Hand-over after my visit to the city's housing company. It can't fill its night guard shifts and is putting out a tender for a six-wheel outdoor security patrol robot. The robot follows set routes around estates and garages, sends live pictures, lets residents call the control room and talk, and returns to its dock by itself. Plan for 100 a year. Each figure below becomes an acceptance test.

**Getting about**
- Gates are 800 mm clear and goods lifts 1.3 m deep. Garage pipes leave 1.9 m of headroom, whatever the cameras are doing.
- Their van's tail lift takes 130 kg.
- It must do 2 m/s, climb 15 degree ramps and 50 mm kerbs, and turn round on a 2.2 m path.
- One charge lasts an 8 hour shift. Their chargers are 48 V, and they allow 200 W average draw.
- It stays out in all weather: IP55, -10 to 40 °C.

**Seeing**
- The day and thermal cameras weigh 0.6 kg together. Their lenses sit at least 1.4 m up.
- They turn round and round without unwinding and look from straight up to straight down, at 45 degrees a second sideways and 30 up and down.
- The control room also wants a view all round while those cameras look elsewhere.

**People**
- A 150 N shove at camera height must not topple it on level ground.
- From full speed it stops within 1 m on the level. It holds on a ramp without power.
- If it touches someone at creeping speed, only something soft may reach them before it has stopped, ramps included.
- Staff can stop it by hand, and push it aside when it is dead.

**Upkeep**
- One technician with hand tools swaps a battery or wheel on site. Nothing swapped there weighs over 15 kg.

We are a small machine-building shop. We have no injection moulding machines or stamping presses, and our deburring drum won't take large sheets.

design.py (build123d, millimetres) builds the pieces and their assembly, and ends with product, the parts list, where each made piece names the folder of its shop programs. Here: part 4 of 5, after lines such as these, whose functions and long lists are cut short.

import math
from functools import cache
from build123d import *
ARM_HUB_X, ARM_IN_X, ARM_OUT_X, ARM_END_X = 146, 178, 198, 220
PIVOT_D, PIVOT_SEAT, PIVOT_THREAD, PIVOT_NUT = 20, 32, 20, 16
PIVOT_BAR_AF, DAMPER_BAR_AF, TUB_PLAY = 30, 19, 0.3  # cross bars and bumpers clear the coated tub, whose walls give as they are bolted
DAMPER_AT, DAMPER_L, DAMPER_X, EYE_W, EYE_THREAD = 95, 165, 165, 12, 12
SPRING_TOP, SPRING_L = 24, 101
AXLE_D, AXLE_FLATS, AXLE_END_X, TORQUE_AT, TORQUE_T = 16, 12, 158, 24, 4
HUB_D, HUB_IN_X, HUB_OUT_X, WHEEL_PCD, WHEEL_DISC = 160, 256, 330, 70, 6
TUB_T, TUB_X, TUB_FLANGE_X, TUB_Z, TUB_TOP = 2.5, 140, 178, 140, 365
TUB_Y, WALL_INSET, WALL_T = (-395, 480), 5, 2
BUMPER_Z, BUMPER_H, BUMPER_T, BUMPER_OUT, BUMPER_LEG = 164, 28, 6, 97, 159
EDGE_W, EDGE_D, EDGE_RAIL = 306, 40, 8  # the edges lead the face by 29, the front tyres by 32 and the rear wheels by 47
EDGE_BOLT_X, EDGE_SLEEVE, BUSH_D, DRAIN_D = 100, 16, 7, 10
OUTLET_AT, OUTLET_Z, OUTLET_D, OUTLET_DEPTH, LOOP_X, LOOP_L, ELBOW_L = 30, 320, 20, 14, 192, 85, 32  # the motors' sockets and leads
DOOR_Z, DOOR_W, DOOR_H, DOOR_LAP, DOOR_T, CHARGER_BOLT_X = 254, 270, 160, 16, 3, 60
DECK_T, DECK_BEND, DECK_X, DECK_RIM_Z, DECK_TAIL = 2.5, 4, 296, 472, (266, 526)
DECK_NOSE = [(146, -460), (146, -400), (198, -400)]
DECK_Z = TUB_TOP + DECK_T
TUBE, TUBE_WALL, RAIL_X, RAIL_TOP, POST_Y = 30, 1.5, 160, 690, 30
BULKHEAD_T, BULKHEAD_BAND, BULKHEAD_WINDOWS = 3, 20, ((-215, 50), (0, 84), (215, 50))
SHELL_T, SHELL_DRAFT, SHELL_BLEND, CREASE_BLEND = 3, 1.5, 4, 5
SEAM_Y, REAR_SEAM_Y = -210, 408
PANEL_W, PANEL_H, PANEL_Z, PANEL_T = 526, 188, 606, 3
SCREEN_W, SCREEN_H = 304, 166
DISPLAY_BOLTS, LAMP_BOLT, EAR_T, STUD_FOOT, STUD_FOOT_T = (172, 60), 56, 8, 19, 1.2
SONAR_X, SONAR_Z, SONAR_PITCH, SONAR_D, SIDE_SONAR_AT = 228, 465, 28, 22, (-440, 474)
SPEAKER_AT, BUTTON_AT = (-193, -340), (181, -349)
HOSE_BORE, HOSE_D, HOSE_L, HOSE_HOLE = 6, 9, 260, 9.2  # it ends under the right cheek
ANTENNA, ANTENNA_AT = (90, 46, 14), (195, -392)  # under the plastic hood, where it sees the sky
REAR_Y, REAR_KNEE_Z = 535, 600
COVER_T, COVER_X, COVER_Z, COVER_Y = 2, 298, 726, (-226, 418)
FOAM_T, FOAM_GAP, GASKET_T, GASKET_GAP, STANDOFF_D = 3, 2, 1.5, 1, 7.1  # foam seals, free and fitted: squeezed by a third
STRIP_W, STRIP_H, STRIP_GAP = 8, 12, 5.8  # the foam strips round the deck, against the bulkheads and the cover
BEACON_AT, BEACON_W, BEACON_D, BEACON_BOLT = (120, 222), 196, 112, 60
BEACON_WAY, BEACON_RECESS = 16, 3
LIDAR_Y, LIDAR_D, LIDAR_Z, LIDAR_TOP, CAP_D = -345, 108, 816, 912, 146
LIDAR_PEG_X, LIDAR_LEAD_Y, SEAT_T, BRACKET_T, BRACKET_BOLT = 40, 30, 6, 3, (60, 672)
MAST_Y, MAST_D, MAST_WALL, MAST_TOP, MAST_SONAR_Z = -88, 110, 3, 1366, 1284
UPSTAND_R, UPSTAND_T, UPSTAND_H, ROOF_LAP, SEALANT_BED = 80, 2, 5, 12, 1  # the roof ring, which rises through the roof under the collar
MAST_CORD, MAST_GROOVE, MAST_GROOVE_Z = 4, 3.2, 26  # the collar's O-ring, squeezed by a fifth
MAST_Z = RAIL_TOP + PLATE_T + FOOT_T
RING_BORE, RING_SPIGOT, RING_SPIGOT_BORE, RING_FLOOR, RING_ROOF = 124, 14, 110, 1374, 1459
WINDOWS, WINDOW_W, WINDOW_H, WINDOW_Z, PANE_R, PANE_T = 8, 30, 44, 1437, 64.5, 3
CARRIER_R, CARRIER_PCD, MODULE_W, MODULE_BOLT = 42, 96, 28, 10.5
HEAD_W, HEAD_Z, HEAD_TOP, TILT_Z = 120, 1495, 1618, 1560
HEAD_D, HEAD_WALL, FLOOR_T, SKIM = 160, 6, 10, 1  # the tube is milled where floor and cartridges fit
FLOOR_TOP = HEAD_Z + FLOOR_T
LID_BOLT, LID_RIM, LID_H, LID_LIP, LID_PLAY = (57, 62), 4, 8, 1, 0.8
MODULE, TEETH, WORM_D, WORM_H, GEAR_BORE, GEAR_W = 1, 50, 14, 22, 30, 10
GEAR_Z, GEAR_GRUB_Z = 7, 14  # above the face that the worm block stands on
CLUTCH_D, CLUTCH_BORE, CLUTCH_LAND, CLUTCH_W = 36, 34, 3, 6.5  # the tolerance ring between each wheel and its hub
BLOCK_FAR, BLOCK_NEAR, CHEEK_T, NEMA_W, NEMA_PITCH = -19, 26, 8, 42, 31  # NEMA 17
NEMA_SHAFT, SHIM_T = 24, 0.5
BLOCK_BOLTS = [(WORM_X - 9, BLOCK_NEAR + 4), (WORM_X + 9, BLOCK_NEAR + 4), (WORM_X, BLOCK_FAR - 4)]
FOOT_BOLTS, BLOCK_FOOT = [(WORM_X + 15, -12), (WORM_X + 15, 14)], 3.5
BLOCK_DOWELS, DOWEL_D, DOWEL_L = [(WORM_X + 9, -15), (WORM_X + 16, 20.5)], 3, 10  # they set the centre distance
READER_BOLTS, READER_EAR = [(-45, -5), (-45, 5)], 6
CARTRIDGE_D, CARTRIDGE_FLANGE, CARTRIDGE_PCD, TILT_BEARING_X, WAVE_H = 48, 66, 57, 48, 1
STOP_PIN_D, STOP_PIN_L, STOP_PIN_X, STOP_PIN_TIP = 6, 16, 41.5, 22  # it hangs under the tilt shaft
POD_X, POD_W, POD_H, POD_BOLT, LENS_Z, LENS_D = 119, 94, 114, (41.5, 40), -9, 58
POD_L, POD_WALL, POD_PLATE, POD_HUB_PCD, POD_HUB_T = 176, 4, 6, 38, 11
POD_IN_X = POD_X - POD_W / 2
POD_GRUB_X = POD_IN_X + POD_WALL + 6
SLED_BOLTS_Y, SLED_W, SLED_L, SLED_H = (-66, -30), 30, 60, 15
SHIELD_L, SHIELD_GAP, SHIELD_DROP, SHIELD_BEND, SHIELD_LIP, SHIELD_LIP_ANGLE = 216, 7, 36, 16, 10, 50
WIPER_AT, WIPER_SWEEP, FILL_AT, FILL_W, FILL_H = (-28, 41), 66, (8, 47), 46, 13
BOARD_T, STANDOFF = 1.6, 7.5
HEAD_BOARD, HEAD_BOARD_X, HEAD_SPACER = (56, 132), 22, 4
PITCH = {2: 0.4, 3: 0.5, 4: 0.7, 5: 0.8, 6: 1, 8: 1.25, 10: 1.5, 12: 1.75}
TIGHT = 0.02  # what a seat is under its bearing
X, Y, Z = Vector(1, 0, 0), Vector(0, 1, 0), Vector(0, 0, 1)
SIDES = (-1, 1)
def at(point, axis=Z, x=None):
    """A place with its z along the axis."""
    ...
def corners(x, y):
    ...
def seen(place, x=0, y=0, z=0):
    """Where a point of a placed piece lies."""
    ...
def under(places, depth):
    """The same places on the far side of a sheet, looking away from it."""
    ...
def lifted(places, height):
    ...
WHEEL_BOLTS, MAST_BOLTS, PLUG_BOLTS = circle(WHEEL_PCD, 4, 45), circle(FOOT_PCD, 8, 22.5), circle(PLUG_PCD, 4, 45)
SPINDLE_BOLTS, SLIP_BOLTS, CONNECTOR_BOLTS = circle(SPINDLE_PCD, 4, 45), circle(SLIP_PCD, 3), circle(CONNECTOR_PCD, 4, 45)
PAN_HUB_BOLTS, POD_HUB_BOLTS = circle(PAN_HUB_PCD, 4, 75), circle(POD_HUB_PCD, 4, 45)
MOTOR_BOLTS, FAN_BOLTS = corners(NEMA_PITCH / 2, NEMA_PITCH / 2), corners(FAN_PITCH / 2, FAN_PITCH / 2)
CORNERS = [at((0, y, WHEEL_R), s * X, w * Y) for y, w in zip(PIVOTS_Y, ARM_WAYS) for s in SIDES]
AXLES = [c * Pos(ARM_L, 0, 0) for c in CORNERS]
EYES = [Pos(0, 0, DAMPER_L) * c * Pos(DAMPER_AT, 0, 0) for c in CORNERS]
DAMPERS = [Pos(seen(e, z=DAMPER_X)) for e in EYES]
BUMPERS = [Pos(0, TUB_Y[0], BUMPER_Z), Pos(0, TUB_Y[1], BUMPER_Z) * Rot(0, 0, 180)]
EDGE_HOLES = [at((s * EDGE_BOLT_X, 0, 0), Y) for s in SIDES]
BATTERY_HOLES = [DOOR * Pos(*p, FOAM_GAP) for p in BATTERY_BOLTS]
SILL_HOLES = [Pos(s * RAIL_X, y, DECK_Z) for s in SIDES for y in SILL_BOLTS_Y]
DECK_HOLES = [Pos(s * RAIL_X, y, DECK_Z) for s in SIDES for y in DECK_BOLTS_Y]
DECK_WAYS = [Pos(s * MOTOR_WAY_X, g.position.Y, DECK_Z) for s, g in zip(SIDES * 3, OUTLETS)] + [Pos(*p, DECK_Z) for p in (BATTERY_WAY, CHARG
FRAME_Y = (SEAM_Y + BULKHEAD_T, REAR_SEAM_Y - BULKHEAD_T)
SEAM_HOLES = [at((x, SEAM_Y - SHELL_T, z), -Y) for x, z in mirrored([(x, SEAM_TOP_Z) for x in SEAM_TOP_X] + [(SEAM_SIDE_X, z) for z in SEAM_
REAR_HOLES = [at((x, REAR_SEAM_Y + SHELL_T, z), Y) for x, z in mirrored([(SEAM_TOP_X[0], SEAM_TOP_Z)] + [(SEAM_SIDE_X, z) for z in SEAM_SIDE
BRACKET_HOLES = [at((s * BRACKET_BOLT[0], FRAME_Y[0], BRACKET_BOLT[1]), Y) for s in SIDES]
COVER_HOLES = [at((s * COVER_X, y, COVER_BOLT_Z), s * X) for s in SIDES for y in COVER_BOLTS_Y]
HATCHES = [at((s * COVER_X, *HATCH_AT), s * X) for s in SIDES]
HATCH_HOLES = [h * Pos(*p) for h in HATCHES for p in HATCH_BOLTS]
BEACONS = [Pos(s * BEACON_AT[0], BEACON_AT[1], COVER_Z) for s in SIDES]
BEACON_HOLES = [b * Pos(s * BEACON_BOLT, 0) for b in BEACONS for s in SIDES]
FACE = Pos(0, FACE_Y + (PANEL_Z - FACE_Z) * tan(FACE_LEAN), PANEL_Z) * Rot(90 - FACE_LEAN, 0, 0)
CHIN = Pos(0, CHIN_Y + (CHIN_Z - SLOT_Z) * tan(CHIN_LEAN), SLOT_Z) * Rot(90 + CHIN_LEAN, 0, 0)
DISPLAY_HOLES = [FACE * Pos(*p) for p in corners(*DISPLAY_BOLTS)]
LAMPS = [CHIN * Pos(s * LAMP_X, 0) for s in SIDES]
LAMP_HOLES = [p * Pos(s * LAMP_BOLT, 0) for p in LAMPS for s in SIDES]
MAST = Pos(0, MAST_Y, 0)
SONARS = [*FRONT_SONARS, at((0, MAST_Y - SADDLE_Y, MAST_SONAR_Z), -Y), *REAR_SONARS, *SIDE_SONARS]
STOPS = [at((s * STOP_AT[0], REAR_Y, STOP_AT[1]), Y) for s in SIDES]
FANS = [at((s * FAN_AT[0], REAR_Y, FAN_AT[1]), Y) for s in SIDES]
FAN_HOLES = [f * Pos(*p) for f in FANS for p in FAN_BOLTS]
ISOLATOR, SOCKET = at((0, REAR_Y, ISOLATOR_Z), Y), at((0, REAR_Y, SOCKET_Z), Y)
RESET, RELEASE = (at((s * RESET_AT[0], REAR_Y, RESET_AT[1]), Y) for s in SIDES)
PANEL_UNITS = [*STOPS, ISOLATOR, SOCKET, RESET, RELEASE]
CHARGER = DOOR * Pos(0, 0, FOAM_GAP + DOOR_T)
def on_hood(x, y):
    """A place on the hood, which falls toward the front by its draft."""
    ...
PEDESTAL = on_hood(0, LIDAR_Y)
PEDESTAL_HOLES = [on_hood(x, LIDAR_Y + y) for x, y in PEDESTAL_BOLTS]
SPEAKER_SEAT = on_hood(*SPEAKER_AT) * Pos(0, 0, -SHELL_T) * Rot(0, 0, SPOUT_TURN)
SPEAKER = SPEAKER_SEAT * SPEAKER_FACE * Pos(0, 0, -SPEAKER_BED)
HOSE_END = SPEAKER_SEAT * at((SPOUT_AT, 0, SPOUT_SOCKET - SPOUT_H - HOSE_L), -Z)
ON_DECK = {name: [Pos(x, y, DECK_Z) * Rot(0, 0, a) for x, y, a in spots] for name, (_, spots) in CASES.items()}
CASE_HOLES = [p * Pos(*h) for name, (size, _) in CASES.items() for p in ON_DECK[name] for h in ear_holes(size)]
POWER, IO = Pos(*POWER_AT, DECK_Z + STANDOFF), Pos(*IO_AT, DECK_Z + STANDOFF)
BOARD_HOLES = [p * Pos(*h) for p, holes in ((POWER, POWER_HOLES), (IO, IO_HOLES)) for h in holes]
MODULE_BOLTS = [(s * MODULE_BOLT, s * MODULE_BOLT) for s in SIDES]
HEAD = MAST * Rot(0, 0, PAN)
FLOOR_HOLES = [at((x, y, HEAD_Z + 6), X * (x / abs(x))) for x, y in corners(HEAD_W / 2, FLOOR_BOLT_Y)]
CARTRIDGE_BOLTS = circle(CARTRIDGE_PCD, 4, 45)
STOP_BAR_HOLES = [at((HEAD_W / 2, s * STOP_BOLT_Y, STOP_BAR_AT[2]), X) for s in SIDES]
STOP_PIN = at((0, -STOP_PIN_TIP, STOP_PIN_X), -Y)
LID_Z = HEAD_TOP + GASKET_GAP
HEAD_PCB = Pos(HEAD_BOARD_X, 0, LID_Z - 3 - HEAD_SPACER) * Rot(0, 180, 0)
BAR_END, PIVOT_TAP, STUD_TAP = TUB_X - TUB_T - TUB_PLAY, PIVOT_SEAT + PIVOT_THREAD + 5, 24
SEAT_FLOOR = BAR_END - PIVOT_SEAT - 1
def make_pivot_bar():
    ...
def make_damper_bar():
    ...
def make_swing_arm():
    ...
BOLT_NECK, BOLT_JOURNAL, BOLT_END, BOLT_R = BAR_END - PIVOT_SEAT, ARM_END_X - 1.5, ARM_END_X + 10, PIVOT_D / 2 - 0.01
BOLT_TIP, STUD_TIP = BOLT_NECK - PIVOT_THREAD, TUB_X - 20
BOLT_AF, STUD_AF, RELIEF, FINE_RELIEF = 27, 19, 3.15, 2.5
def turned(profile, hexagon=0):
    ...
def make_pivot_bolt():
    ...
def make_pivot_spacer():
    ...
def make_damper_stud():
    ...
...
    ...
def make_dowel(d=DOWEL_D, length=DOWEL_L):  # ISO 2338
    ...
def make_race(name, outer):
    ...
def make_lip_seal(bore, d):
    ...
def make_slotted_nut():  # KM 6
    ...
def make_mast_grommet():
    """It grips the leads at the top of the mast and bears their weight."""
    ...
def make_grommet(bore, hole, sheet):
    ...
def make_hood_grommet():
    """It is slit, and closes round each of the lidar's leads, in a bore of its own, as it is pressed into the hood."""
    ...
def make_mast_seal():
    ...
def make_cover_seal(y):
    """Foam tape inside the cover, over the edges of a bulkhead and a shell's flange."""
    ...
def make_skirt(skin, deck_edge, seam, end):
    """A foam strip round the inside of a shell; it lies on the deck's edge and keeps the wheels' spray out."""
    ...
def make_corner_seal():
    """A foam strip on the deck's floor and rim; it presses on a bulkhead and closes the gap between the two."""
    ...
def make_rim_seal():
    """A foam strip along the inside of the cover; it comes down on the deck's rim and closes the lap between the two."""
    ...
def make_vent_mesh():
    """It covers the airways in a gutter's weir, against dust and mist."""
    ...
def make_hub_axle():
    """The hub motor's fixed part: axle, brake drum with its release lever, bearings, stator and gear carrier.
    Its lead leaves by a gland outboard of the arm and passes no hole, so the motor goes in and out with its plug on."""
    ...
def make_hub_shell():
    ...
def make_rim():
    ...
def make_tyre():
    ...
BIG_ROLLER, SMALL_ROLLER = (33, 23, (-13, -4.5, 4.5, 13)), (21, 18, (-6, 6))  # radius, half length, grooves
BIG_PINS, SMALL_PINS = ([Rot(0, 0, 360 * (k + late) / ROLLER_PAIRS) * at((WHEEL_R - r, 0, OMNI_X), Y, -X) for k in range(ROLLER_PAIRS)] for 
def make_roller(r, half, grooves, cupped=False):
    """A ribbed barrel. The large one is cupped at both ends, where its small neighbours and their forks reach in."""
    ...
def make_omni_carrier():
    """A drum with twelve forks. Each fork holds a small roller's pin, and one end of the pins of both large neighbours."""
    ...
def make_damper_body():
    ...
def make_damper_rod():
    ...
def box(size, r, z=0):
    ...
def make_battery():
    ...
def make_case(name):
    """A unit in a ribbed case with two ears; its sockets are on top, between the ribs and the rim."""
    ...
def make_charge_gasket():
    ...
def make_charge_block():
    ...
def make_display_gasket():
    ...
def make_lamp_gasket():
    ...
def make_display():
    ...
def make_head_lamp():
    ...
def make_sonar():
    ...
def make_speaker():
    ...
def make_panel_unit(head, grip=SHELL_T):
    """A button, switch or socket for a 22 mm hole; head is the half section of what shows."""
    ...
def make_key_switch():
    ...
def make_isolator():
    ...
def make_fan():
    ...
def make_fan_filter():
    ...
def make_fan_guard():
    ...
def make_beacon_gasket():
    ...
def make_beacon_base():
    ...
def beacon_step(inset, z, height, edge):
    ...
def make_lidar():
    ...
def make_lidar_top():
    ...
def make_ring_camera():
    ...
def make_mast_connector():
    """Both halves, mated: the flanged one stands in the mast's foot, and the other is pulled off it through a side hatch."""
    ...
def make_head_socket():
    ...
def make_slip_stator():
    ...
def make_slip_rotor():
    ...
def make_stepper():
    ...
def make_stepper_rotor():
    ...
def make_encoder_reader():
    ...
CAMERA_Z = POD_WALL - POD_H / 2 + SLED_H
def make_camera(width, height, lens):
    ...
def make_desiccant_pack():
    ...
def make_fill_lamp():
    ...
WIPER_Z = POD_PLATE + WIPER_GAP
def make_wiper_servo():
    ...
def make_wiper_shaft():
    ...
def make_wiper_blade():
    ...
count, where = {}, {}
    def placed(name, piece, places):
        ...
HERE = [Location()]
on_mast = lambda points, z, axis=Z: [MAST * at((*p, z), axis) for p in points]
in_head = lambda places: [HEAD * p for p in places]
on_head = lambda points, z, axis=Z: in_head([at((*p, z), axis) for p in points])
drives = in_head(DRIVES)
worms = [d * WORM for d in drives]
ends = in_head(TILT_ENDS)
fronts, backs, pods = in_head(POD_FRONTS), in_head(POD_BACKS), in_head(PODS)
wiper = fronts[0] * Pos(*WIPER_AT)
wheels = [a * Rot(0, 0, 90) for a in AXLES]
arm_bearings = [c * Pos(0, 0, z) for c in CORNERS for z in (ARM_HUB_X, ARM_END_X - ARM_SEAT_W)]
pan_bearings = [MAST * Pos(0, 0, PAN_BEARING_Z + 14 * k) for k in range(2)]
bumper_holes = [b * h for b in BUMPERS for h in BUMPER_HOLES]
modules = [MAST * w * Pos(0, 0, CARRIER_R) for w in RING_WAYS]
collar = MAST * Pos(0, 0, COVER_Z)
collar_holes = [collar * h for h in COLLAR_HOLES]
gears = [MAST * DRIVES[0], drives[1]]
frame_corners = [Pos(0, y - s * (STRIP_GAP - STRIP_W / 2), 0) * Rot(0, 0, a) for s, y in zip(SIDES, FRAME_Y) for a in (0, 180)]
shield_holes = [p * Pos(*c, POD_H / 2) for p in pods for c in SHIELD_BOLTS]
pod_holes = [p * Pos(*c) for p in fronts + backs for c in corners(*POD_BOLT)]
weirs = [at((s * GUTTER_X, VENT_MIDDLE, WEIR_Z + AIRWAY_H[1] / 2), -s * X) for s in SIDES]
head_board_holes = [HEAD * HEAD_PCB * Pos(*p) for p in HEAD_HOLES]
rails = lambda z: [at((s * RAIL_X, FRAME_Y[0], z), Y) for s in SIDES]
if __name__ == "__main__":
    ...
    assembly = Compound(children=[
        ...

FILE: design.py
        *placed("Bumper screw", make_button_screw(8, 20), lifted(bumper_holes, TUB_PLAY + BUMPER_T)),  # Bumper screw
        *placed("Bumper nut", make_lock_nut(8), under(bumper_holes, TUB_T)),  # Bumper nut
        *placed("Charge block", make_charge_block(), [CHARGER]),  # Charge block
        *placed("Charge gasket", make_charge_gasket(), [CHARGER]),  # Charge gasket
        *placed("Charge screw", make_cap_screw(6, 16), under([CHARGER * Pos(s * CHARGER_BOLT_X, 0) for s in SIDES], DOOR_T)),  # Charge screw
        *placed("Battery", make_battery(), HERE),  # Battery
        *placed("Battery screw", make_button_screw(6, 16), lifted(BATTERY_HOLES, DOOR_T)),  # Battery screw
        *placed("Pivot bar", make_pivot_bar(), CORNERS[1::2]),  # Pivot bar
        *placed("Damper bar", make_damper_bar(), EYES[1::2]),  # Damper bar
        *placed("Damper stud", make_damper_stud(), EYES),  # Damper stud
        *placed("Pivot spacer", make_pivot_spacer(), CORNERS),  # Pivot spacer
        *placed("Pivot bolt", make_pivot_bolt(), CORNERS),  # Pivot bolt
        *placed("Pivot nut", make_nut(PIVOT_NUT, 24, 8), lifted(CORNERS, ARM_END_X)),  # Pivot nut
        *placed("Arm bearing inner", make_race("6004", False), arm_bearings),  # Arm bearing inner
        *placed("Arm bearing outer", make_race("6004", True), arm_bearings),  # Arm bearing outer
        *placed("Swing arm", make_swing_arm(), CORNERS),  # Swing arm
        *placed("Hub axle", make_hub_axle(), AXLES),  # Hub axle
        *placed("Hub shell", make_hub_shell(), wheels),  # Hub shell
        *placed("Torque plate", make_torque_plate(), lifted(AXLES, ARM_IN_X - TORQUE_T)),  # Torque plate
        *placed("Torque screw", make_cap_screw(6, 16), under([a * Pos(-TORQUE_AT, 0, ARM_IN_X) for a in AXLES], TORQUE_T)),  # Torque screw
        *placed("Axle nut", make_nut(AXLE_D, 24, 8), under(lifted(AXLES, ARM_IN_X), TORQUE_T)),  # Axle nut
        *placed("Damper body", make_damper_body(), DAMPERS),  # Damper body
        *placed("Damper rod", make_damper_rod(), DAMPERS),  # Damper rod
        *placed("Damper spring", make_ring(28, 36, SPRING_L), lifted(DAMPERS, -SPRING_TOP - SPRING_L)),  # Damper spring
        *placed("Bump stop", make_ring(8, 22, 8, 1), lifted(DAMPERS, -SPRING_TOP - SPRING_L)),  # Bump stop
        *placed("Upper eye screw", make_shoulder_screw(), lifted(EYES, DAMPER_X + EYE_W / 2)),  # Upper eye screw
        *placed("Lower eye screw", make_shoulder_screw(), under([c * Pos(DAMPER_AT, 0, DAMPER_X) for c in CORNERS], EYE_W / 2)),  # Lower eye screw
        *placed("Rim", make_rim(), wheels[:4]),  # Rim
        *placed("Tyre", make_tyre(), wheels[:4]),  # Tyre
        *placed("Omni carrier", make_omni_carrier(), wheels[4:]),  # Omni carrier
        *placed("Large roller", make_roller(*BIG_ROLLER, True), [w * p for w in wheels[4:] for p in BIG_PINS]),  # Large roller
        *placed("Small roller", make_roller(*SMALL_ROLLER), [w * p for w in wheels[4:] for p in SMALL_PINS]),  # Small roller
        *placed("Wheel screw", make_button_screw(8, 16), [w * Pos(*p, HUB_OUT_X + WHEEL_DISC) for w in wheels for p in WHEEL_BOLTS]),  # Wheel screw
        *placed("Deck", make_deck(), HERE),  # Deck
        *placed("Deck screw", make_cap_screw(6, 10), DECK_HOLES),  # Deck screw
        *placed("Cover nut", make_clinch_nut(5), under(COVER_HOLES, COVER_T + DECK_T)),  # Cover nut
        *placed("Unit nut", make_clinch_nut(4), under(CASE_HOLES, DECK_T)),  # Unit nut
        *placed("Grommet", make_grommet(16, 22, DECK_T), DECK_WAYS),  # Grommet
        *placed("Edge grommet", make_grommet(3, BUSH_D, WALL_T), [b * at((0, WALL_INSET, 0), -Y) for b in BUMPERS]),  # Edge grommet
        *placed("Board standoff", make_ring(3, 4.2, STANDOFF + DECK_T), lifted(BOARD_HOLES, -STANDOFF - DECK_T)),  # Board standoff
        *placed("Power board", make_power_board(), [POWER]),  # Power board
        *placed("Control board", make_control_board(), [IO]),  # Control board
        *placed("Board screw", make_cap_screw(3, 8), lifted(BOARD_HOLES, BOARD_T)),  # Board screw
        *placed("Drive controller", make_case("Drive controller"), ON_DECK["Drive controller"]),  # Drive controller
        *placed("Computer", make_case("Computer"), ON_DECK["Computer"]),  # Computer
        *placed("Main fuse", make_case("Main fuse"), ON_DECK["Main fuse"]),  # Main fuse
        *placed("Board fuse", make_case("Board fuse"), ON_DECK["Board fuse"]),  # Board fuse
        *placed("Contactor", make_case("Contactor"), ON_DECK["Contactor"]),  # Contactor
        *placed("Branch fuses", make_case("Branch fuses"), ON_DECK["Branch fuses"]),  # Branch fuses
        *placed("Safety controller", make_case("Safety controller"), ON_DECK["Safety controller"]),  # Safety controller
        *placed("Converter 12 V", make_case("Converter 12 V"), ON_DECK["Converter 12 V"]),  # Converter 12 V
        *placed("Converter 24 V", make_case("Converter 24 V"), ON_DECK["Converter 24 V"]),  # Converter 24 V
        *placed("Ethernet switch", make_case("Ethernet switch"), ON_DECK["Ethernet switch"]),  # Ethernet switch
        *placed("Router", make_case("Router"), ON_DECK["Router"]),  # Router
        *placed("Inertial unit", make_case("Inertial unit"), ON_DECK["Inertial unit"]),  # Inertial unit
        *placed("Unit screw", make_cap_screw(4, 8), lifted(CASE_HOLES, 3)),  # Unit screw
        *placed("Sill", make_sill(), rails(DECK_Z + TUBE / 2)),  # Sill
        *placed("Top rail", make_top_rail(), rails(RAIL_TOP - TUBE / 2)),  # Top rail
        *placed("Post", make_post(), [Pos(s * RAIL_X, POST_Y, DECK_Z + TUBE) for s in SIDES]),  # Post
        *placed("Front bulkhead", make_front_bulkhead(), [Pos(0, SEAM_Y, 0)]),  # Front bulkhead
        *placed("Rear bulkhead", make_rear_bulkhead(), [Pos(0, FRAME_Y[1], 0)]),  # Rear bulkhead
        *placed("Mast plate", make_mast_plate(), [MAST * Pos(0, 0, RAIL_TOP)]),  # Mast plate
        *placed("Sill nut", make_rivet_nut(), under(SILL_HOLES, 0)),  # Sill nut
        *placed("Sill screw", make_cap_screw(6, 20), under(SILL_HOLES, DECK_T + TUB_T)),  # Sill screw
        *placed("Corner seal", make_corner_seal(), frame_corners),  # Corner seal
        *placed("Front shell", make_front_shell(), HERE),  # Front shell
        *placed("Front skirt", make_skirt(front_skin(SHELL_T), DECK_NOSE, SEAM_Y, DECK_NOSE[0][1] - 8), HERE),  # Front skirt
        *placed("Hood grommet", make_hood_grommet(), [on_hood(0, LIDAR_Y + LIDAR_LEAD_Y)]),  # Hood grommet
        *placed("Shell screw", make_button_screw(4, 8), SEAM_HOLES + REAR_HOLES),  # Shell screw
        *placed("Display", make_display(), [FACE]),  # Display
        *placed("Screen", box((SCREEN_W, SCREEN_H, PANEL_T - 0.5), 1), lifted([FACE], 0.5)),  # Screen
        *placed("Display panel", make_display_panel(), [FACE]),  # Display panel
        *placed("Display gasket", make_display_gasket(), [FACE]),  # Display gasket
        *placed("Lamp gasket", make_lamp_gasket(), LAMPS),  # Lamp gasket
        *placed("Head lamp", make_head_lamp(), LAMPS),  # Head lamp
        *placed("Lamp insert", make_lamp_insert(), [CHIN]),  # Lamp insert
        *placed("Face stud", make_face_stud(), under(DISPLAY_HOLES + LAMP_HOLES, SHELL_T)),  # Face stud
        *placed("Face nut", make_lock_nut(3), under(DISPLAY_HOLES + LAMP_HOLES, SHELL_T + EAR_T)),  # Face nut
        *placed("Sonar", make_sonar(), SONARS),  # Sonar
        *placed("Sonar sleeve", make_ring(16, 21, 2.5), [p * Pos(s * SONAR_PITCH / 2, 0, -1) for p in SONARS for s in SIDES]),  # Sonar sleeve

        *placed("Speaker seat", make_speaker_seat(), [SPEAKER_SEAT]),  # Speaker seat
        *placed("Speaker", make_speaker(), [SPEAKER]),  # Speaker
        *placed("Drain hose", make_ring(HOSE_BORE, HOSE_D, HOSE_L), lifted([HOSE_END], -HOSE_L)),  # Drain hose
        *placed("Antenna", box(ANTENNA, 6), under([on_hood(*ANTENNA_AT)], SHELL_T)),  # Antenna
        *placed("Call button", make_panel_unit([(14, 0), (14, 1), (10.5, 3), (9, 3), (9, 2), (8, 2), (8, 3.5), (0, 4)]), [on_hood(*BUTTON_AT)]),  # Call button
        *placed("Panel nut", make_nut(22, 27, 4), under([on_hood(*BUTTON_AT), *PANEL_UNITS], SHELL_T)),  # Panel nut
        *placed("Pedestal", make_pedestal(), [PEDESTAL]),  # Pedestal
        *placed("Pedestal insert", make_insert(5, 8), under(PEDESTAL_HOLES, 0)),  # Pedestal insert
        *placed("Pedestal screw", make_cap_screw(5, 14), under(PEDESTAL_HOLES, SHELL_T + BRACKET_T)),  # Pedestal screw
        *placed("Lidar gasket", make_lidar_gasket(), [Pos(0, LIDAR_Y, LIDAR_Z - FOAM_GAP)]),  # Lidar gasket
        *placed("Lidar", make_lidar(), [Pos(0, LIDAR_Y, 0)]),  # Lidar
        *placed("Lidar top", make_lidar_top(), [Pos(0, LIDAR_Y, 0)]),  # Lidar top
        *placed("Lidar screw", make_cap_screw(6, 14), [at((0, LIDAR_Y, LIDAR_Z - SEAT_T), -Z)]),  # Lidar screw
        *placed("Lidar cap", make_lidar_cap(), [Pos(0, LIDAR_Y, LIDAR_TOP)]),  # Lidar cap
        *placed("Lidar bracket", make_lidar_bracket(), HERE),  # Lidar bracket
        *placed("Bracket nut", make_clinch_nut(5), under(BRACKET_HOLES, BULKHEAD_T + BRACKET_T)),  # Bracket nut
        *placed("Bracket screw", make_cap_screw(5, 10), BRACKET_HOLES),  # Bracket screw
        *placed("Rear shell", make_rear_shell(), HERE),  # Rear shell
        *placed("Rear skirt", make_skirt(rear_skin(SHELL_T), [DECK_TAIL], REAR_SEAM_Y, REAR_Y), HERE),  # Rear skirt
        *placed("Stop button", make_panel_unit([(15, 0), (15, 12), (9, 12), (9, 18), (20, 20), (20, 28, 6), (0, 31)]), STOPS),  # Stop button
        *placed("Isolator", make_isolator(), [ISOLATOR]),  # Isolator
        *placed("Charge socket", make_panel_unit([(16, 0), (16, 4), (13, 4), (13, 16, 2), (0, 16)]), [SOCKET]),  # Charge socket
        *placed("Reset switch", make_key_switch(), [RESET]),  # Reset switch
        *placed("Release switch", make_key_switch(), [RELEASE]),  # Release switch
        *placed("Fan", make_fan(), FANS),  # Fan
        *placed("Fan filter", make_fan_filter(), FANS),  # Fan filter
        *placed("Fan screw", make_cap_screw(4, 45), lifted(FAN_HOLES, 6)),  # Fan screw
        *placed("Fan guard", make_fan_guard(), under(FANS, SHELL_T + 25)),  # Fan guard
        *placed("Fan nut", make_lock_nut(4), under(FAN_HOLES, SHELL_T + 27)),  # Fan nut
        *placed("Main cover", make_main_cover(), HERE),  # Main cover
        *placed("Cover screw", make_button_screw(5, 8), COVER_HOLES),  # Cover screw
        *placed("Front cover seal", make_cover_seal(SEAM_Y), HERE),  # Front cover seal
        *placed("Rear cover seal", make_cover_seal(REAR_SEAM_Y), HERE),  # Rear cover seal
        *placed("Rim seal", make_rim_seal(), [Pos(s * (DECK_X - STRIP_W / 2), sum(FRAME_Y) / 2, DECK_RIM_Z - STRIP_H / 3) for s in SIDES]),  # Rim seal
        *placed("Right gutter", make_right_gutter(), HERE),  # Right gutter
        *placed("Left gutter", make_left_gutter(), HERE),  # Left gutter
        *placed("Vent mesh", make_vent_mesh(), weirs),  # Vent mesh
        *placed("Roof ring", make_roof_ring(), [MAST]),  # Roof ring
        *placed("Hatch standoff", make_ring(4, STANDOFF_D, COVER_T + FOAM_GAP), lifted(HATCH_HOLES, -COVER_T)),  # Hatch standoff
        *placed("Hatch gasket", make_hatch_gasket(), HATCHES),  # Hatch gasket
        *placed("Side hatch", make_side_hatch(), lifted(HATCHES, FOAM_GAP)),  # Side hatch
        *placed("Hatch screw", make_button_screw(4, 6), lifted(HATCH_HOLES, FOAM_GAP + COVER_T)),  # Hatch screw
        *placed("Roof grommet", make_grommet(3, BEACON_WAY, COVER_T), BEACONS),  # Roof grommet
        *placed("Beacon gasket", make_beacon_gasket(), BEACONS),  # Beacon gasket
        *placed("Beacon base", make_beacon_base(), BEACONS),  # Beacon base
        *placed("Beacon bezel", beacon_step(4, 5, 14, 2), BEACONS),  # Beacon bezel
        *placed("Blue lens", beacon_step(10, 19, 13, 9), BEACONS[:1]),  # Blue lens
        *placed("Red lens", beacon_step(10, 19, 13, 9), BEACONS[1:]),  # Red lens
        *placed("Beacon screw", make_cap_screw(5, 12), under(BEACON_HOLES, COVER_T)),  # Beacon screw
        *placed("Mast", make_mast(), [MAST]),  # Mast
        *placed("Mast foot", make_mast_foot(), [MAST]),  # Mast foot
        *placed("Mast plug", make_mast_plug(), [MAST]),  # Mast plug
        *placed("Mast connector", make_mast_connector(), [MAST * Pos(0, 0, FOOT_Z)]),  # Mast connector
        *placed("Connector screw", make_cap_screw(4, 10), on_mast(CONNECTOR_BOLTS, FOOT_Z - 3, -Z)),  # Connector screw
        *placed("Mast screw", make_cap_screw(6, 20), on_mast(MAST_BOLTS, MAST_Z)),  # Mast screw
        *placed("Collar gasket", make_collar_gasket(), lifted([collar], UPSTAND_H + FOAM_GAP - FOAM_T)),  # Collar gasket
        *placed("Mast collar", make_mast_collar(), [collar]),  # Mast collar
        *placed("Collar insert", make_insert(4, 6), under(collar_holes, -1)),  # Collar insert
        *placed("Collar screw", make_set_screw(4, 10), lifted(collar_holes, 10)),  # Collar screw
        *placed("Mast seal", make_mast_seal(), lifted([collar], MAST_GROOVE_Z + 2.2)),  # Mast seal
        *placed("Sonar saddle", make_sonar_saddle(), [MAST * Pos(0, 0, MAST_SONAR_Z)]),  # Sonar saddle
        *placed("Ring base", make_ring_base(), [MAST]),  # Ring base
        *placed("Base screw", make_cap_screw(6, 20), on_mast(PLUG_BOLTS, RING_FLOOR)),  # Base screw
        *placed("Mast grommet", make_mast_grommet(), [MAST]),  # Mast grommet
        *placed("Head socket", make_head_socket(), [MAST]),  # Head socket
        *placed("Camera carrier", make_camera_carrier(), [MAST]),  # Camera carrier
        *placed("Carrier screw", make_cap_screw(3, 8), on_mast(CARRIER_BOLTS, RING_FLOOR + 3)),  # Carrier screw
        *placed("Ring camera", make_ring_camera(), modules[::2]),  # Ring camera
        *placed("Lamp board", make_lamp_board(), modules[1::2]),  # Lamp board
        *placed("Module screw", make_tapping_screw(), [m * Pos(*p, BOARD_T) for m in modules for p in MODULE_BOLTS]),  # Module screw
        *placed("Window ring", make_window_ring(), [MAST]),  # Window ring
        *placed("Camera pane", make_ring_pane(), lifted(modules[::2], PANE_R - CARRIER_R)),  # Camera pane
        *placed("Lamp pane", make_ring_pane(), lifted(modules[1::2], PANE_R - CARRIER_R)),  # Lamp pane
        *placed("Ring screw", make_sunk_screw(4, 16), lifted([MAST * h for h in RING_HOLES], -RING_SUNK - 0.12)),  # Ring screw
        *placed("Neck", make_neck(), [MAST]),  # Neck
        *placed("Neck screw", make_cap_screw(5, 20), on_mast(NECK_BOLTS, RING_ROOF, -Z)),  # Neck screw
        *placed("Pan seal", make_lip_seal(80, 100), [MAST * Pos(0, 0, SEAL_Z)]),  # Pan seal
        *placed("Pan spindle", make_pan_spindle(), [MAST]),  # Pan spindle
        *placed("Spindle screw", make_cap_screw(4, 16), on_mast(SPINDLE_BOLTS, SPINDLE_Z, -Z)),  # Spindle screw
        *placed("Slip ring stator", make_slip_stator(), [MAST * Pos(0, 0, SPINDLE_Z)]),  # Slip ring stator
        *placed("Slip ring rotor", make_slip_rotor(), [MAST * Pos(0, 0, SPINDLE_Z)]),  # Slip ring rotor
        *placed("Slip ring screw", make_cap_screw(3, 8), on_mast(SLIP_BOLTS, SPINDLE_Z - 3, -Z)),  # Slip ring screw
        *placed("Pan bearing inner", make_race("6007", False), pan_bearings),  # Pan bearing inner
        *placed("Pan bearing outer", make_race("6007", True), pan_bearings),  # Pan bearing outer
        *placed("Pan hub", make_pan_hub(), [HEAD]),  # Pan hub
        *placed("Pan spacer", make_pan_spacer(), [MAST]),  # Pan spacer
        *placed("Spindle nut", make_slotted_nut(), [MAST * Pos(0, 0, PAN_NUT_Z)]),  # Spindle nut
        *placed("Head floor", make_head_floor(), [HEAD]),  # Head floor
        *placed("Hub screw", make_sunk_screw(4, 16), on_head(PAN_HUB_BOLTS, FLOOR_TOP - 0.12)),  # Hub screw
        *placed("Clutch hub", make_clutch_hub(), gears),  # Clutch hub
        *placed("Tolerance ring", make_ring(CLUTCH_BORE - TIGHT, CLUTCH_D + TIGHT, CLUTCH_W), lifted(gears, CLUTCH_Z)),  # Tolerance ring
        *placed("Worm wheel", make_worm_wheel(), gears),  # Worm wheel
        *placed("Wheel set screw", make_set_screw(4, 5), [g * at((GEAR_BORE / 2 - GRUB_FLAT + 5, 0, GEAR_GRUB_Z), X) for g in gears]),  # Wheel set screw
        *placed("Encoder ring", make_ring(40.05, 48, 4), lifted(gears, GEAR_Z)),  # Encoder ring
        *placed("Encoder reader", make_encoder_reader(), drives),  # Encoder reader
        *placed("Reader screw", make_sunk_screw(3, 16), [d * at((*p, 0.09 - t), -Z) for d, t in zip(drives, (FLOOR_T, HEAD_WALL)) for p in READER_BOLTS]),  # Reader screw
        *placed("Worm block", make_worm_block(), drives),  # Worm block
        *placed("Block dowel", make_dowel(), [d * Pos(*p, -HEAD_WALL) for d in drives for p in BLOCK_DOWELS]),  # Block dowel
        *placed("Worm", make_worm(), worms),  # Worm
        *placed("Near bearing inner", make_race("6900", False), lifted(worms, NEAR_SEAT)),  # Near bearing inner
        *placed("Near bearing outer", make_race("6900", True), lifted(worms, NEAR_SEAT)),  # Near bearing outer
        *placed("Far bearing inner", make_race("688", False), lifted(worms, BLOCK_FAR - 5)),  # Far bearing inner
        *placed("Far bearing outer", make_race("688", True), lifted(worms, BLOCK_FAR - 5)),  # Far bearing outer
        *placed("Worm shim", make_ring(16, 21.9, SHIM_T), lifted(worms, WORM_END)),  # Worm shim
        *placed("Stepper", make_stepper(), lifted(worms, BLOCK_NEAR + CHEEK_T)),  # Stepper
        *placed("Stepper rotor", make_stepper_rotor(), lifted(worms, BLOCK_NEAR + CHEEK_T)),  # Stepper rotor
        *placed("Stepper screw", make_cap_screw(3, 12), under([w * Pos(*p, BLOCK_NEAR) for w in worms for p in MOTOR_BOLTS], 0)),  # Stepper screw
        *placed("Worm set screw", make_set_screw(3, 4), [w * at((0, -6, WORM_GRUB), -Y) for w in worms]),  # Worm set screw
        *placed("Pan block screw", make_cap_screw(4, 12), on_head(FOOT_BOLTS, FLOOR_TOP + BLOCK_FOOT)),  # Pan block screw
        *placed("Tilt block screw", make_sunk_screw(4, 12), under([drives[1] * Pos(*p) for p in BLOCK_BOLTS], HEAD_WALL - 0.12)),  # Tilt block screw
        *placed("Head housing", make_head_housing(), [HEAD]),  # Head housing
        *placed("Floor screw", make_sunk_screw(4, 12), lifted(in_head(FLOOR_HOLES), -0.12)),  # Floor screw
        *placed("Bearing cartridge", make_bearing_cartridge(), ends),  # Bearing cartridge
        *placed("Cartridge screw", make_sunk_screw(3, 16), [e * Pos(*p, CARTRIDGE_END - 0.09) for e in ends for p in CARTRIDGE_BOLTS]),  # Cartridge screw
        *placed("Tilt bearing inner", make_race("6004", False), lifted(ends, TILT_BEARING_X)),  # Tilt bearing inner
        *placed("Tilt bearing outer", make_race("6004", True), lifted(ends, TILT_BEARING_X)),  # Tilt bearing outer
        *placed("Tilt seal", make_lip_seal(20, 32), lifted(ends, CARTRIDGE_END - 8)),  # Tilt seal
        *placed("Tilt shaft", make_tilt_shaft(), ends[1:]),  # Tilt shaft
        *placed("Tilt stop pin", make_dowel(STOP_PIN_D, STOP_PIN_L), lifted([ends[1] * STOP_PIN], -STOP_PIN_L)),  # Tilt stop pin
        *placed("Tilt stop", make_tilt_stop(), [HEAD]),  # Tilt stop
        *placed("Tilt stop screw", make_sunk_screw(4, 12), lifted(in_head(STOP_BAR_HOLES), -0.12)),  # Tilt stop screw
        *placed("Wave washer", make_ring(20.4, 26, WAVE_H), lifted(ends[1:], WAVE_X)),  # Wave washer
        *placed("Head board", make_head_board(), [HEAD * HEAD_PCB]),  # Head board
        *placed("Board spacer", make_ring(3.2, 6, HEAD_SPACER), lifted(head_board_holes, -HEAD_SPACER)),  # Board spacer
        *placed("Head board screw", make_cap_screw(3, 10), lifted(head_board_holes, BOARD_T)),  # Head board screw
        *placed("Lid gasket", make_lid_gasket(), [HEAD * Pos(0, 0, HEAD_TOP)]),  # Lid gasket
        *placed("Head lid", make_head_lid(), [HEAD]),  # Head lid
        *placed("Lid screw", make_cap_screw(3, 12), on_head(corners(*LID_BOLT), LID_Z + LID_RIM)),  # Lid screw
        *placed("Zoom pod", make_zoom_pod(), pods[:1]),  # Zoom pod
        *placed("Thermal pod", make_thermal_pod(), pods[1:]),  # Thermal pod
        *placed("Pod hub", make_pod_hub(), ends),  # Pod hub
        *placed("Pod hub screw", make_sunk_screw(4, 12), under([e * Pos(*p, POD_IN_X) for e in ends for p in POD_HUB_BOLTS], -0.12)),  # Pod hub screw
        *placed("Pod set screw", make_set_screw(5, 12), [e * at((9 - GRUB_FLAT + 12, 0, POD_GRUB_X), X) for e in ends]),  # Pod set screw
        *placed("Camera sled", make_camera_sled(), lifted(pods, CAMERA_Z - SLED_H)),  # Camera sled
        *placed("Zoom camera", make_camera(50, 58, 48), pods[:1]),  # Zoom camera
        *placed("Thermal camera", make_camera(45, 52, 46), pods[1:]),  # Thermal camera
        *placed("Camera screw", make_button_screw(4, 25), [p * at((0, y, -POD_H / 2), -Z) for p in pods for y in SLED_BOLTS_Y]),  # Camera screw
        *placed("Pod gasket", make_pod_gasket(), fronts + backs),  # Pod gasket
        *placed("Gasket stop", make_ring(3.2, 5, GASKET_GAP), lifted(pod_holes, -GASKET_GAP)),  # Gasket stop
        *placed("Zoom front", make_zoom_front(), fronts[:1]),  # Zoom front
        *placed("Thermal front", make_thermal_front(), fronts[1:]),  # Thermal front
        *placed("Pod back", make_pod_back(), backs),  # Pod back
        *placed("Desiccant pack", make_desiccant_pack(), under(backs, 0)),  # Desiccant pack
        *placed("Pod screw", make_sunk_screw(3, 16), lifted(pod_holes, POD_PLATE - 0.09)),  # Pod screw
        *placed("Zoom window", turned([(0, 0), (LENS_D / 2, 0), (LENS_D / 2, 2), (0, 2)]), [fronts[0] * Pos(0, LENS_Z, POD_PLATE - 2)]),  # Zoom window
        *placed("Thermal window", turned([(0, 0), (LENS_D / 2, 0), (LENS_D / 2, 2), (0, 2)]), [fronts[1] * Pos(0, LENS_Z, POD_PLATE - 2)]),  # Thermal window
        *placed("Fill lamp", make_fill_lamp(), [fronts[0] * Pos(*FILL_AT, POD_PLATE)]),  # Fill lamp
        *placed("Wiper servo", make_wiper_servo(), [wiper]),  # Wiper servo
        *placed("Wiper shaft", make_wiper_shaft(), [wiper]),  # Wiper shaft
        *placed("Servo nut", make_nut(8, 13, 4), lifted([wiper], POD_PLATE)),  # Servo nut
        *placed("Wiper arm", make_wiper_arm(), lifted([wiper], WIPER_Z)),  # Wiper arm
        *placed("Wiper blade", make_wiper_blade(), lifted([wiper], WIPER_Z)),  # Wiper blade
        *placed("Wiper nut", make_lock_nut(3), lifted([wiper], WIPER_Z + 1.5)),  # Wiper nut
        *placed("Sun shield", make_sun_shield(), [pods[0] * Rot(0, 0, 180), pods[1]]),  # Sun shield
        *placed("Shield spacer", make_ring(4.3, 8, SHIELD_GAP), shield_holes),  # Shield spacer
        *placed("Shield screw", make_button_screw(4, 14), lifted(shield_holes, SHIELD_GAP + COVER_T)),  # Shield screw
    ])

    def every(*names):
        return [f"{name}-{k + 1}" for name in names for k in range(count[name])]

    def share(k, of, *names):
        """The k-th of so many equal shares of each piece's copies."""
        return [f"{name}-{i + 1}" for name in names for i in range(k * count[name] // of, (k + 1) * count[name] // of)]

    def made(material, finish, *names):
        return {name: {"folder": name.lower().replace(" ", "_"), "material": material, "finish": finish} for name in names}

    def stock(size, *names):
        return {name: {"bought": size} for name in names}

    def unit(bought, material, finish, grams, *threads):
        return {"bought": bought, "material": material, "finish": finish, "grams": grams, **({"threads": list(threads)} if threads else {})}

    def thread(d, a, b, male=False, pitch=None):
        return {"male": male, "d": d, "pitch": pitch or PITCH[d], "from": list(a), "to": list(b)}

    WHITE, BLACK, ALU, STEEL = "#e6e9e8 paint", "#26282b paint", "aluminium 6061-T6", "mild steel S235"
    HUB = "hub motor 48 V 250 W with 5:1 planetary gearbox, 1024-line encoder, and spring-applied brake 12 N m 6 W that may be held off at half voltage and sets in 30 ms, with latching hand release and release switch; side lead"
    DAMPER = "coil-over damper 165 mm, spring 11 N/mm, free length 119"
    WHEEL, OMNI = "wheel 100/65-8, tubeless block tyre on rim, PCD 70", "omni wheel 330 mm with 24 rollers, PCD 70"
    STEPPER, SERVO = "stepper motor NEMA 17, 24 V 1.2 A 0.28 N m", "wiper servo 24 V 2 W, 0.3 N m, sealed M8 bush"
    BEACON, SONAR, LIDAR = "LED warning light 12 V 6 W, IP65", "twin-probe ultrasonic sensor 12 V 0.2 W", "16-line lidar 12 V 9 W, IP67"
    SLIP, ENCODER, DISPLAY = "capsule slip ring 22 mm, 12 x 2 A with Ethernet", "absolute magnetic ring encoder 40 mm, SSI, 3.3 V", "13.3 inch touch display 12 V 14 W, front IP65"
    LAMP, EDGE = "LED head lamp 12 V 4 W, IP65", "safety contact edge 28 x 40 on its rail, 306 long, 8k2 end resistor"
    CHARGE, LINK = "charging contact block 60 V 20 A, dead until docked, with docking switch, IP65", "hybrid motor connector M16, 3 power and 9 signal pins, 60 V 20 A, IP67"
    bush = thread(22, (0, 0, 0), (0, 0, -SHELL_T - 12), True, 1.5)
    pieces = {
        **made(STEEL, BLACK, "Sill", "Top rail", "Post", "Front bulkhead", "Rear bulkhead", "Mast plate"),
        **made("structural steel S355", BLACK, "Bumper bar"),
        **made("wear steel 450 HB", "zinc steel", "Torque plate"),
        **made("alloy steel 42CrMo4", "zinc steel", "Pivot bolt"),
        **made("free-cutting steel 11SMnPb30", "zinc steel", "Damper stud"),
        **made(ALU, "aluminium", "Pivot bar", "Damper bar", "Pivot spacer", "Pan spacer", "Head floor", "Tilt stop", "Pod hub", "Camera sled"),
        **made("aluminium 7075-T6", "aluminium", "Worm block"),
        **made(ALU, "black anodised aluminium", "Swing arm", "Bearing cartridge", "Pan hub"),
        **made(ALU, WHITE, "Mast", "Mast foot", "Mast plug", "Window ring", "Neck", "Head lid", "Zoom front", "Thermal front", "Pod back"),
        **made(ALU, "#2b3f86 paint", "Ring base"),
        **made("aluminium 6063-T6", WHITE, "Head housing", "Zoom pod", "Thermal pod"),
        **made("aluminium 5052-H32", "aluminium", "Deck", "Lidar bracket"),
        **made("aluminium 5052-H32", WHITE, "Main cover", "Side hatch", "Sun shield"),
        **made("aluminium 5052-H32", BLACK, "Tub", "Front wall", "Rear wall", "Battery tray", "Battery door"),
        **made("ABS", WHITE, "Front shell", "Rear shell"),
        **made("ASA", WHITE, "Pedestal", "Lidar cap", "Sonar saddle"),
        **made("ASA", "#4b4f55 paint", "Mast collar"),
        **made("ASA", BLACK, "Right gutter", "Left gutter", "Roof ring", "Speaker seat"),
        **made("ASA", "black plastic", "Camera carrier"),
        **made("acrylic", "#1b1b22 plastic", "Display panel", "Lamp insert"),
        "Camera pane": {"folder": "ring_pane", "material": "acrylic", "finish": "#30345a plastic"},
        "Lamp pane": {"folder": "ring_pane", "material": "acrylic", "finish": "clear"},
        **made("foam", "black rubber", "Hatch gasket", "Door gasket", "Lid gasket", "Pod gasket", "Collar gasket", "Lidar gasket"),
        **made("stainless steel 303", "stainless steel", "Pan spindle", "Tilt shaft", "Clutch hub"),
        **made("stainless spring steel 301", "stainless steel", "Wiper arm"),
        **made("alloy steel 42CrMo4", "steel", "Worm"),
        **made("phosphor bronze", "bronze", "Worm wheel"),
        **made("FR4", "green", "Power board", "Control board", "Head board", "Lamp board"),
        **stock("CLINCH M6", "Deck nut"), **stock("CLINCH M5", "Cover nut", "Bracket nut"), **stock("CLINCH M4", "Unit nut"),
        **stock("STANDOFF M4x4", "Hatch standoff", "Door standoff"), **stock(f"ORING {MAST_D}x{MAST_CORD}", "Mast seal"),
        **stock("STANDOFF M3x10", "Board standoff"), **stock("INSERT M5x8", "Pedestal insert"), **stock("INSERT M4x6", "Collar insert"), **stock("TAPPING 2.2x6.5", "Module screw"),
        **stock("ISO7040 M8", "Bumper nut"), **stock("ISO10511 M4", "Fan nut"), **stock("ISO10511 M3", "Wiper nut", "Face nut"), **stock("ISO4035 M16x1.5", "Axle nut", "Pivot nut"), **stock("ISO4035 M8x0.75", "Servo nut"),
        **stock("ISO4762 M3x8", "Board screw", "Carrier screw", "Slip ring screw"), **stock("ISO4762 M3x10", "Head board screw"), **stock("ISO4762 M3x12", "Stepper screw", "Lid screw"),
        **stock("ISO4762 M4x8", "Unit screw"), **stock("ISO4762 M4x10", "Connector screw"), **stock("ISO4762 M4x12", "Pan block screw"), **stock("ISO4762 M4x16", "Spindle screw"), **stock("ISO4762 M4x45", "Fan screw"),
        **stock("ISO4762 M5x10", "Bracket screw"), **stock("ISO4762 M5x12", "Beacon screw"), **stock("ISO4762 M5x14", "Pedestal screw"), **stock("ISO4762 M5x20", "Neck screw"),
        **stock("ISO4762 M6x10", "Deck screw"), **stock("ISO4762 M6x14", "Lidar screw"),
        **stock("ISO4762 M6x16", "Torque screw", "Charge screw"), **stock("ISO4762 M6x20", "Base screw", "Mast screw", "Sill screw"),
        **stock("ISO7380 M4x6", "Hatch screw"), **stock("ISO7380 M4x8", "Shell screw", "Door screw"), **stock("ISO7380 M4x14", "Shield screw"), **stock("ISO7380 M4x25", "Camera screw"),
        **stock("ISO7380 M5x8", "Cover screw"), **stock("ISO7380 M5x12", "Edge screw"), **stock("ISO7380 M6x16", "Battery screw"), **stock("ISO7380 M8x16", "Wheel screw"), **stock("ISO7380 M8x20", "Bumper screw"),
        **stock("ISO10642 M3x16", "Reader screw", "Cartridge screw", "Pod screw"), **stock(f"ISO2338 {DOWEL_D}x{DOWEL_L}", "Block dowel"), **stock(f"ISO2338 {STOP_PIN_D}x{STOP_PIN_L}", "Tilt stop pin"),
        **stock("ISO10642 M4x12", "Tilt block screw", "Tilt stop screw", "Floor screw", "Pod hub screw"), **stock("ISO10642 M4x16", "Hub screw", "Ring screw"),
        **stock("ISO4026 M3x4", "Worm set screw"), **stock("ISO4026 M4x5", "Wheel set screw"), **stock("ISO4026 M4x10", "Collar screw"), **stock("ISO4026 M5x12", "Pod set screw"),
        **stock("BEARING 6004", "Tilt bearing inner", "Tilt bearing outer"),
        **stock("BEARING 6900", "Near bearing inner", "Near bearing outer"), **stock("BEARING 688", "Far bearing inner", "Far bearing outer"),
        "Arm bearing inner": unit("ball bearing 6004-2RS", "steel", "steel", 24), "Arm bearing outer": unit("ball bearing 6004-2RS", "steel", "steel", 45),
        "Pan bearing inner": unit("ball bearing 6007-2RS", "steel", "steel", 55), "Pan bearing outer": unit("ball bearing 6007-2RS", "steel", "steel", 100),
        **{name: unit("shoulder screw 10 x 12, M8 x 12", "stainless steel", "stainless steel", 21, thread(8, (0, 0, -EYE_W), (0, 0, -EYE_W - EYE_THREAD), True)) for name in ("Upper eye screw", "Lower eye screw")},
        "Motor socket": unit("panel socket of a " + LINK, "brass", "nickel", 30, thread(OUTLET_D, (0, 0, 0), (0, 0, -OUTLET_DEPTH), True, 1.5), thread(16, (0, 0, 4), (0, 0, 16), True, 1)),
        "Motor plug": unit("angled plug of a " + LINK, "TPU", "black plastic", 35, thread(16, (0, 0, 5), (0, 0, 16), pitch=1)),
        "Socket nut": unit("panel nut M20x1.5", "brass", "nickel", 7, thread(OUTLET_D, (0, 0, 0), (0, 0, 5), pitch=1.5)),
        "Sill nut": unit("countersunk rivet nut M6", "steel", "zinc steel", 4, thread(6, (0, 0, -5), (0, 0, -14))),
        "Face stud": unit("bonding stud M3 x 12 on a 19 mm foot", "stainless steel", "stainless steel", 3, thread(3, (0, 0, STUD_FOOT_T), (0, 0, STUD_FOOT_T + 12), True)),
        "Tolerance ring": unit("tolerance ring 34 x 36 x 6.5, slips at 6 N m", "spring steel", "steel", 2), "Worm shim": unit("shim ring DIN 988 16 x 22 x 0.5", "steel", "steel", 0.7),
        "Drain valve": unit("duckbill drain valve for a 10 mm hole", "rubber EPDM", "black rubber", 1), "Drain hose": unit(f"PVC hose {HOSE_BORE} x {HOSE_D}, {HOSE_L} long", "PVC", "black plastic", 12),
        "Roof grommet": unit("membrane grommet 3 x 16 x 2", "rubber EPDM", "black rubber", 1.5), "Mast grommet": unit("multi-hole cable insert 36 mm", "rubber EPDM", "black rubber", 10),

        "Corner seal": unit("self-adhesive EPDM foam strip 8 x 12", "foam", "black rubber", 1), "Rim seal": unit("self-adhesive EPDM foam strip 8 x 12", "foam", "black rubber", 6),
        "Panel nut": unit("panel nut M22x1.5", "brass", "nickel", 8, thread(22, (0, 0, 0), (0, 0, 4), pitch=1.5)),
        "Spindle nut": unit("slotted lock nut KM 6, M30x1.5", "steel", "steel", 43, thread(30, (0, 0, 0), (0, 0, 7), pitch=1.5)),
        "Grommet": unit("grommet 16 x 22 x 2.5", "rubber EPDM", "black rubber", 2), "Edge grommet": unit("grommet 3 x 7 x 2", "rubber EPDM", "black rubber", 0.4),
        "Hood grommet": unit("split sealing grommet for two cables, 3 and 5 mm, hole 24 x 3, IP65", "rubber EPDM", "black rubber", 4),
        "Vent mesh": unit("self-adhesive water-repellent vent mesh 167 x 36", "stainless steel", "blackened steel", 8),
        **{name: unit("self-adhesive EPDM foam tape 8 x 3", "foam", "black rubber", 4) for name in ("Front cover seal", "Rear cover seal")},
        **{name: unit("self-adhesive EPDM foam strip 25 x 8", "foam", "black rubber", 20) for name in ("Front skirt", "Rear skirt")},
        "Wave washer": unit("wave washer 20.4 x 26 x 0.3, free height 2.5, 80 N at 1", "spring steel", "steel", 0.5),
        "Gasket stop": unit("spacer 3.2 x 5 x 1", "stainless steel", "stainless steel", 0.1),
        "Board spacer": unit("spacer 3.2 x 6 x 4", "PA6", "white plastic", 0.1), "Shield spacer": unit("spacer 4.3 x 8 x 7", "aluminium", "black anodised aluminium", 0.7),
        "Pan seal": unit("shaft seal 80 x 100 x 7", "rubber NBR", "black rubber", 28), "Tilt seal": unit("shaft seal 20 x 32 x 7", "rubber NBR", "black rubber", 6),
        "Hub axle": unit(HUB, "steel", BLACK, 2100, thread(AXLE_D, (0, 0, AXLE_END_X), (0, 0, ARM_IN_X), True, 1.5)),
        "Hub shell": unit(HUB, "aluminium", BLACK, 1100, *[thread(8, (*p, HUB_OUT_X), (*p, HUB_OUT_X - 14)) for p in WHEEL_BOLTS]),
        "Rim": unit(WHEEL, "aluminium", "#9a9da0 paint", 1050), "Tyre": unit(WHEEL, "rubber NR", "#45484c rubber", 1930),
        "Omni carrier": unit(OMNI, "aluminium", "#9a9da0 paint", 1010), "Large roller": unit(OMNI, "rubber NR", "#45484c rubber", 117), "Small roller": unit(OMNI, "rubber NR", "#45484c rubber", 51),
        "Damper body": unit(DAMPER, "aluminium", "black anodised aluminium", 90), "Damper rod": unit(DAMPER, "steel", "chrome", 70),
        "Damper spring": unit(DAMPER, "spring steel", "red paint", 120), "Bump stop": unit(DAMPER, "rubber NR", "black rubber", 3),
        "Contact edge": unit(EDGE, "rubber EPDM", "#2e3134 rubber", 130),
        "Edge rail": unit(EDGE, "aluminium", "black anodised aluminium", 90, *[thread(5, seen(h), seen(h, z=1 - EDGE_RAIL)) for h in EDGE_HOLES]),
        "Battery": unit("slide-in lithium battery 48 V 40 Ah with BMS protection, thermistor, current shunt, terminated CAN port and fused charge ports", "aluminium", "blue plastic", 11000, *[thread(6, seen(h), seen(h, z=-16)) for h in BATTERY_HOLES]),
        "Charge block": unit(CHARGE, "PA6-GF30", "black plastic", 390, *[thread(6, (s * CHARGER_BOLT_X, 0, 0), (s * CHARGER_BOLT_X, 0, 16)) for s in SIDES]),
        "Charge gasket": unit(CHARGE, "foam", "black rubber", 0.5),
        "Drive controller": unit("dual brushless motor controller 48 V 15 A, 2 x 20 A peak in the phases, soft start, CAN, two-channel safe torque off (STO) in 5 ms, encoder outputs", "aluminium", "black anodised aluminium", 450),
        "Safety controller": unit("configurable safety controller 24 V 5 W, 20 ms: two-channel stop inputs, two 8k2 edge inputs, four switch inputs, speed monitor for two encoders, "
                                  "monitored reset, three monitored relay outputs 60 V 4 A, three STO output pairs", "PC-ABS", "yellow plastic", 380),
        "Computer": unit("embedded computer 12 V 25 W, two CAN channels", "aluminium", "#555a60 paint", 900),
        "Main fuse": unit("fuse 60 A 58 V in holder", "PBT-GF30", "black plastic", 80), "Board fuse": unit("fuse 10 A 58 V in holder with return stud", "PBT-GF30", "black plastic", 90),
        "Branch fuses": unit("fuse block 3 x 20 A 58 V with return bar", "PBT-GF30", "black plastic", 120),
        "Contactor": unit("contactor 48 V 100 A, coil 48 V 4 W, with mirror contact and return stud", "PBT-GF30", "black plastic", 350),
        "Converter 12 V": unit("DC converter 48 V to 12 V 12 A", "aluminium", "aluminium", 380), "Converter 24 V": unit("DC converter 48 V to 24 V 3 A", "aluminium", "aluminium", 250),
        "Ethernet switch": unit("Ethernet switch, 8 ports, 12 V 4 W", "steel", "#2f4f7f paint", 300), "Router": unit("cellular router with GNSS, 12 V 6 W", "aluminium", "#555a60 paint", 280),
        "Inertial unit": unit("inertial measurement unit, USB 5 V 0.5 W", "aluminium", "red paint", 50), "Antenna": unit("self-adhesive antenna, 2 x cellular and GNSS, three leads", "ABS", "black plastic", 70),
        "Display": unit(DISPLAY, "aluminium", BLACK, 900),
        "Screen": unit(DISPLAY, "glass", "#c2414f plastic", 300),
        "Display gasket": unit(DISPLAY, "foam", "black rubber", 1),
        "Head lamp": unit(LAMP, "PC", "chrome", 70), "Lamp gasket": unit(LAMP, "foam", "black rubber", 0.2),
        "Sonar": unit(SONAR, "ABS", WHITE, 30), "Sonar sleeve": unit(SONAR, "silicone", "#6d7275 rubber", 0.5),
        "Speaker": unit("waterproof loudspeaker with amplifier and microphone, USB 5 V 4 W", "ABS", "black plastic", 180),
        "Call button": unit("push button 22 mm, 12 V", "stainless steel", "stainless steel", 35, bush),
        "Stop button": unit("emergency stop button 22 mm, 2 NC, 60 V 6 A", "PA6", "red plastic", 50, bush),
        "Isolator": unit("battery isolator switch 60 V 100 A", "PA6", "black plastic", 130, bush),
        "Charge socket": unit("charging socket with cap, 60 V 15 A, with an inhibit contact that the plug opens", "PA6", "black plastic", 45, bush),
        **{name: unit("key switch 22 mm, spring return, 2 NO, 60 V 2 A", "PA6", "chrome", 45, bush) for name in ("Reset switch", "Release switch")},
        "Fan": unit("fan 80 x 25, 12 V 2 W", "PBT-GF30", "black plastic", 80),
        "Fan filter": unit("louvred filter for an 80 mm fan", "ABS", "#4b4f55 plastic", 25), "Fan guard": unit("finger guard 80 x 80", "ABS", "black plastic", 7),
        "Beacon base": unit(BEACON, "ABS", "#2e3134 plastic", 130, *[thread(5, (s * BEACON_BOLT, 0, 0), (s * BEACON_BOLT, 0, 12)) for s in SIDES]),
        "Beacon gasket": unit(BEACON, "foam", "black rubber", 1), "Beacon bezel": unit(BEACON, "ABS", "chrome", 90), "Blue lens": unit(BEACON, "PC", "#23406e plastic", 70), "Red lens": unit(BEACON, "PC", "#a3323a plastic", 70),
        "Lidar": unit(LIDAR, "PC", "#2f3138 plastic", 760, thread(6, (0, 0, LIDAR_Z), (0, 0, LIDAR_Z + 11))), "Lidar top": unit(LIDAR, "aluminium", "aluminium", 110),
        "Ring camera": unit("wide-angle board camera, power over coax, 12 V 1 W", "FR4", "black plastic", 14),
        "Mast connector": unit("hybrid circular connector with flange, 4 coax and 40 pins, 60 V 3 A", "aluminium", "black anodised aluminium", 160),
        "Head socket": unit("in-line connector, 12 pins 2 A, with coiled lead", "PBT-GF30", "black plastic", 20),
        "Slip ring stator": unit(SLIP, "PC", "black plastic", 22), "Slip ring rotor": unit(SLIP, "brass", "brass", 10),
        "Encoder ring": unit(ENCODER, "steel", "black plastic", 12), "Encoder reader": unit(ENCODER, "PBT-GF30", "green plastic", 4, *[thread(3, (*p, 0), (*p, READER_EAR)) for p in READER_BOLTS]),
        "Stepper": unit(STEPPER, "steel", BLACK, 170, *[thread(3, (*p, 0), (*p, 5)) for p in MOTOR_BOLTS]), "Stepper rotor": unit(STEPPER, "steel", "steel", 50),
        **{name: unit(kind, "aluminium", BLACK, grams, *[thread(4, (0, y, CAMERA_Z), (0, y, CAMERA_Z + 8)) for y in SLED_BOLTS_Y])
           for name, kind, grams in (("Zoom camera", "30x zoom network camera block 12 V 5 W", 280), ("Thermal camera", "thermal network camera core 640 x 512, 12 V 2 W", 220))},
        "Zoom window": unit("coated glass window 58 x 2", "glass", "clear", 13), "Thermal window": unit("germanium window 58 x 2", "glass", "#33363f plastic", 28),
        "Desiccant pack": unit("self-adhesive desiccant pack 60 x 40 x 8, 10 g of molecular sieve", "fabric", "white plastic", 12),
        "Fill lamp": unit("LED fill lamp 12 V 2 W", "PC", "chrome", 4),
        "Wiper servo": unit(SERVO, "PA6-GF30", "black plastic", 18, thread(8, (0, 0, 0), (0, 0, POD_PLATE + 4.5), True, 0.75)),
        "Wiper shaft": unit(SERVO, "stainless steel", "stainless steel", 4, thread(3, (0, 0, WIPER_Z), (0, 0, WIPER_Z + 6), True)),
        "Wiper blade": unit("wiper blade strip, 64 long", "rubber EPDM", "black rubber", 1),
    }
    IN_THE_WEATHER = ("Door screw", "Battery screw", "Edge screw", "Bumper screw", "Torque screw", "Wheel screw", "Sill screw", "Shell screw", "Fan screw", "Cover screw", "Hatch screw", "Collar screw", "Ring screw",
                      "Floor screw", "Reader screw", "Tilt block screw", "Tilt stop screw", "Cartridge screw", "Lid screw", "Pod hub screw", "Camera screw", "Pod screw", "Shield screw")
    for name in IN_THE_WEATHER:
        pieces[name] |= {"material": "steel", "finish": "black zinc flake"}
    pieces["Block dowel"] |= {"material": "stainless steel", "finish": "stainless steel"}
    pieces["Pivot bolt"]["threads"] = [thread(12, (0, 0, BOLT_TIP), (0, 0, BOLT_NECK - RELIEF), True), thread(PIVOT_NUT, (0, 0, BOLT_JOURNAL + FINE_RELIEF), (0, 0, BOLT_END), True, 1.5)]
    pieces["Pivot bar"]["threads"] = [thread(12, (0, 0, s * SEAT_FLOOR), (0, 0, s * (BAR_END - PIVOT_TAP))) for s in SIDES]
    pieces["Damper stud"]["threads"] = [thread(10, (0, 0, STUD_TIP), (0, 0, TUB_X - RELIEF), True)]
    pieces["Damper bar"]["threads"] = [thread(10, (0, 0, s * BAR_END), (0, 0, s * (BAR_END - STUD_TAP))) for s in SIDES]

    # ------------------------------------------------------------ bodies and joints
    bodies, joints, stops, loops, springs, motors = {"chassis": []}, [], [], [], [], []
    WHEEL_NAMES = [f"{place} {side} wheel" for place in ("front", "middle", "rear") for side in ("right", "left")]
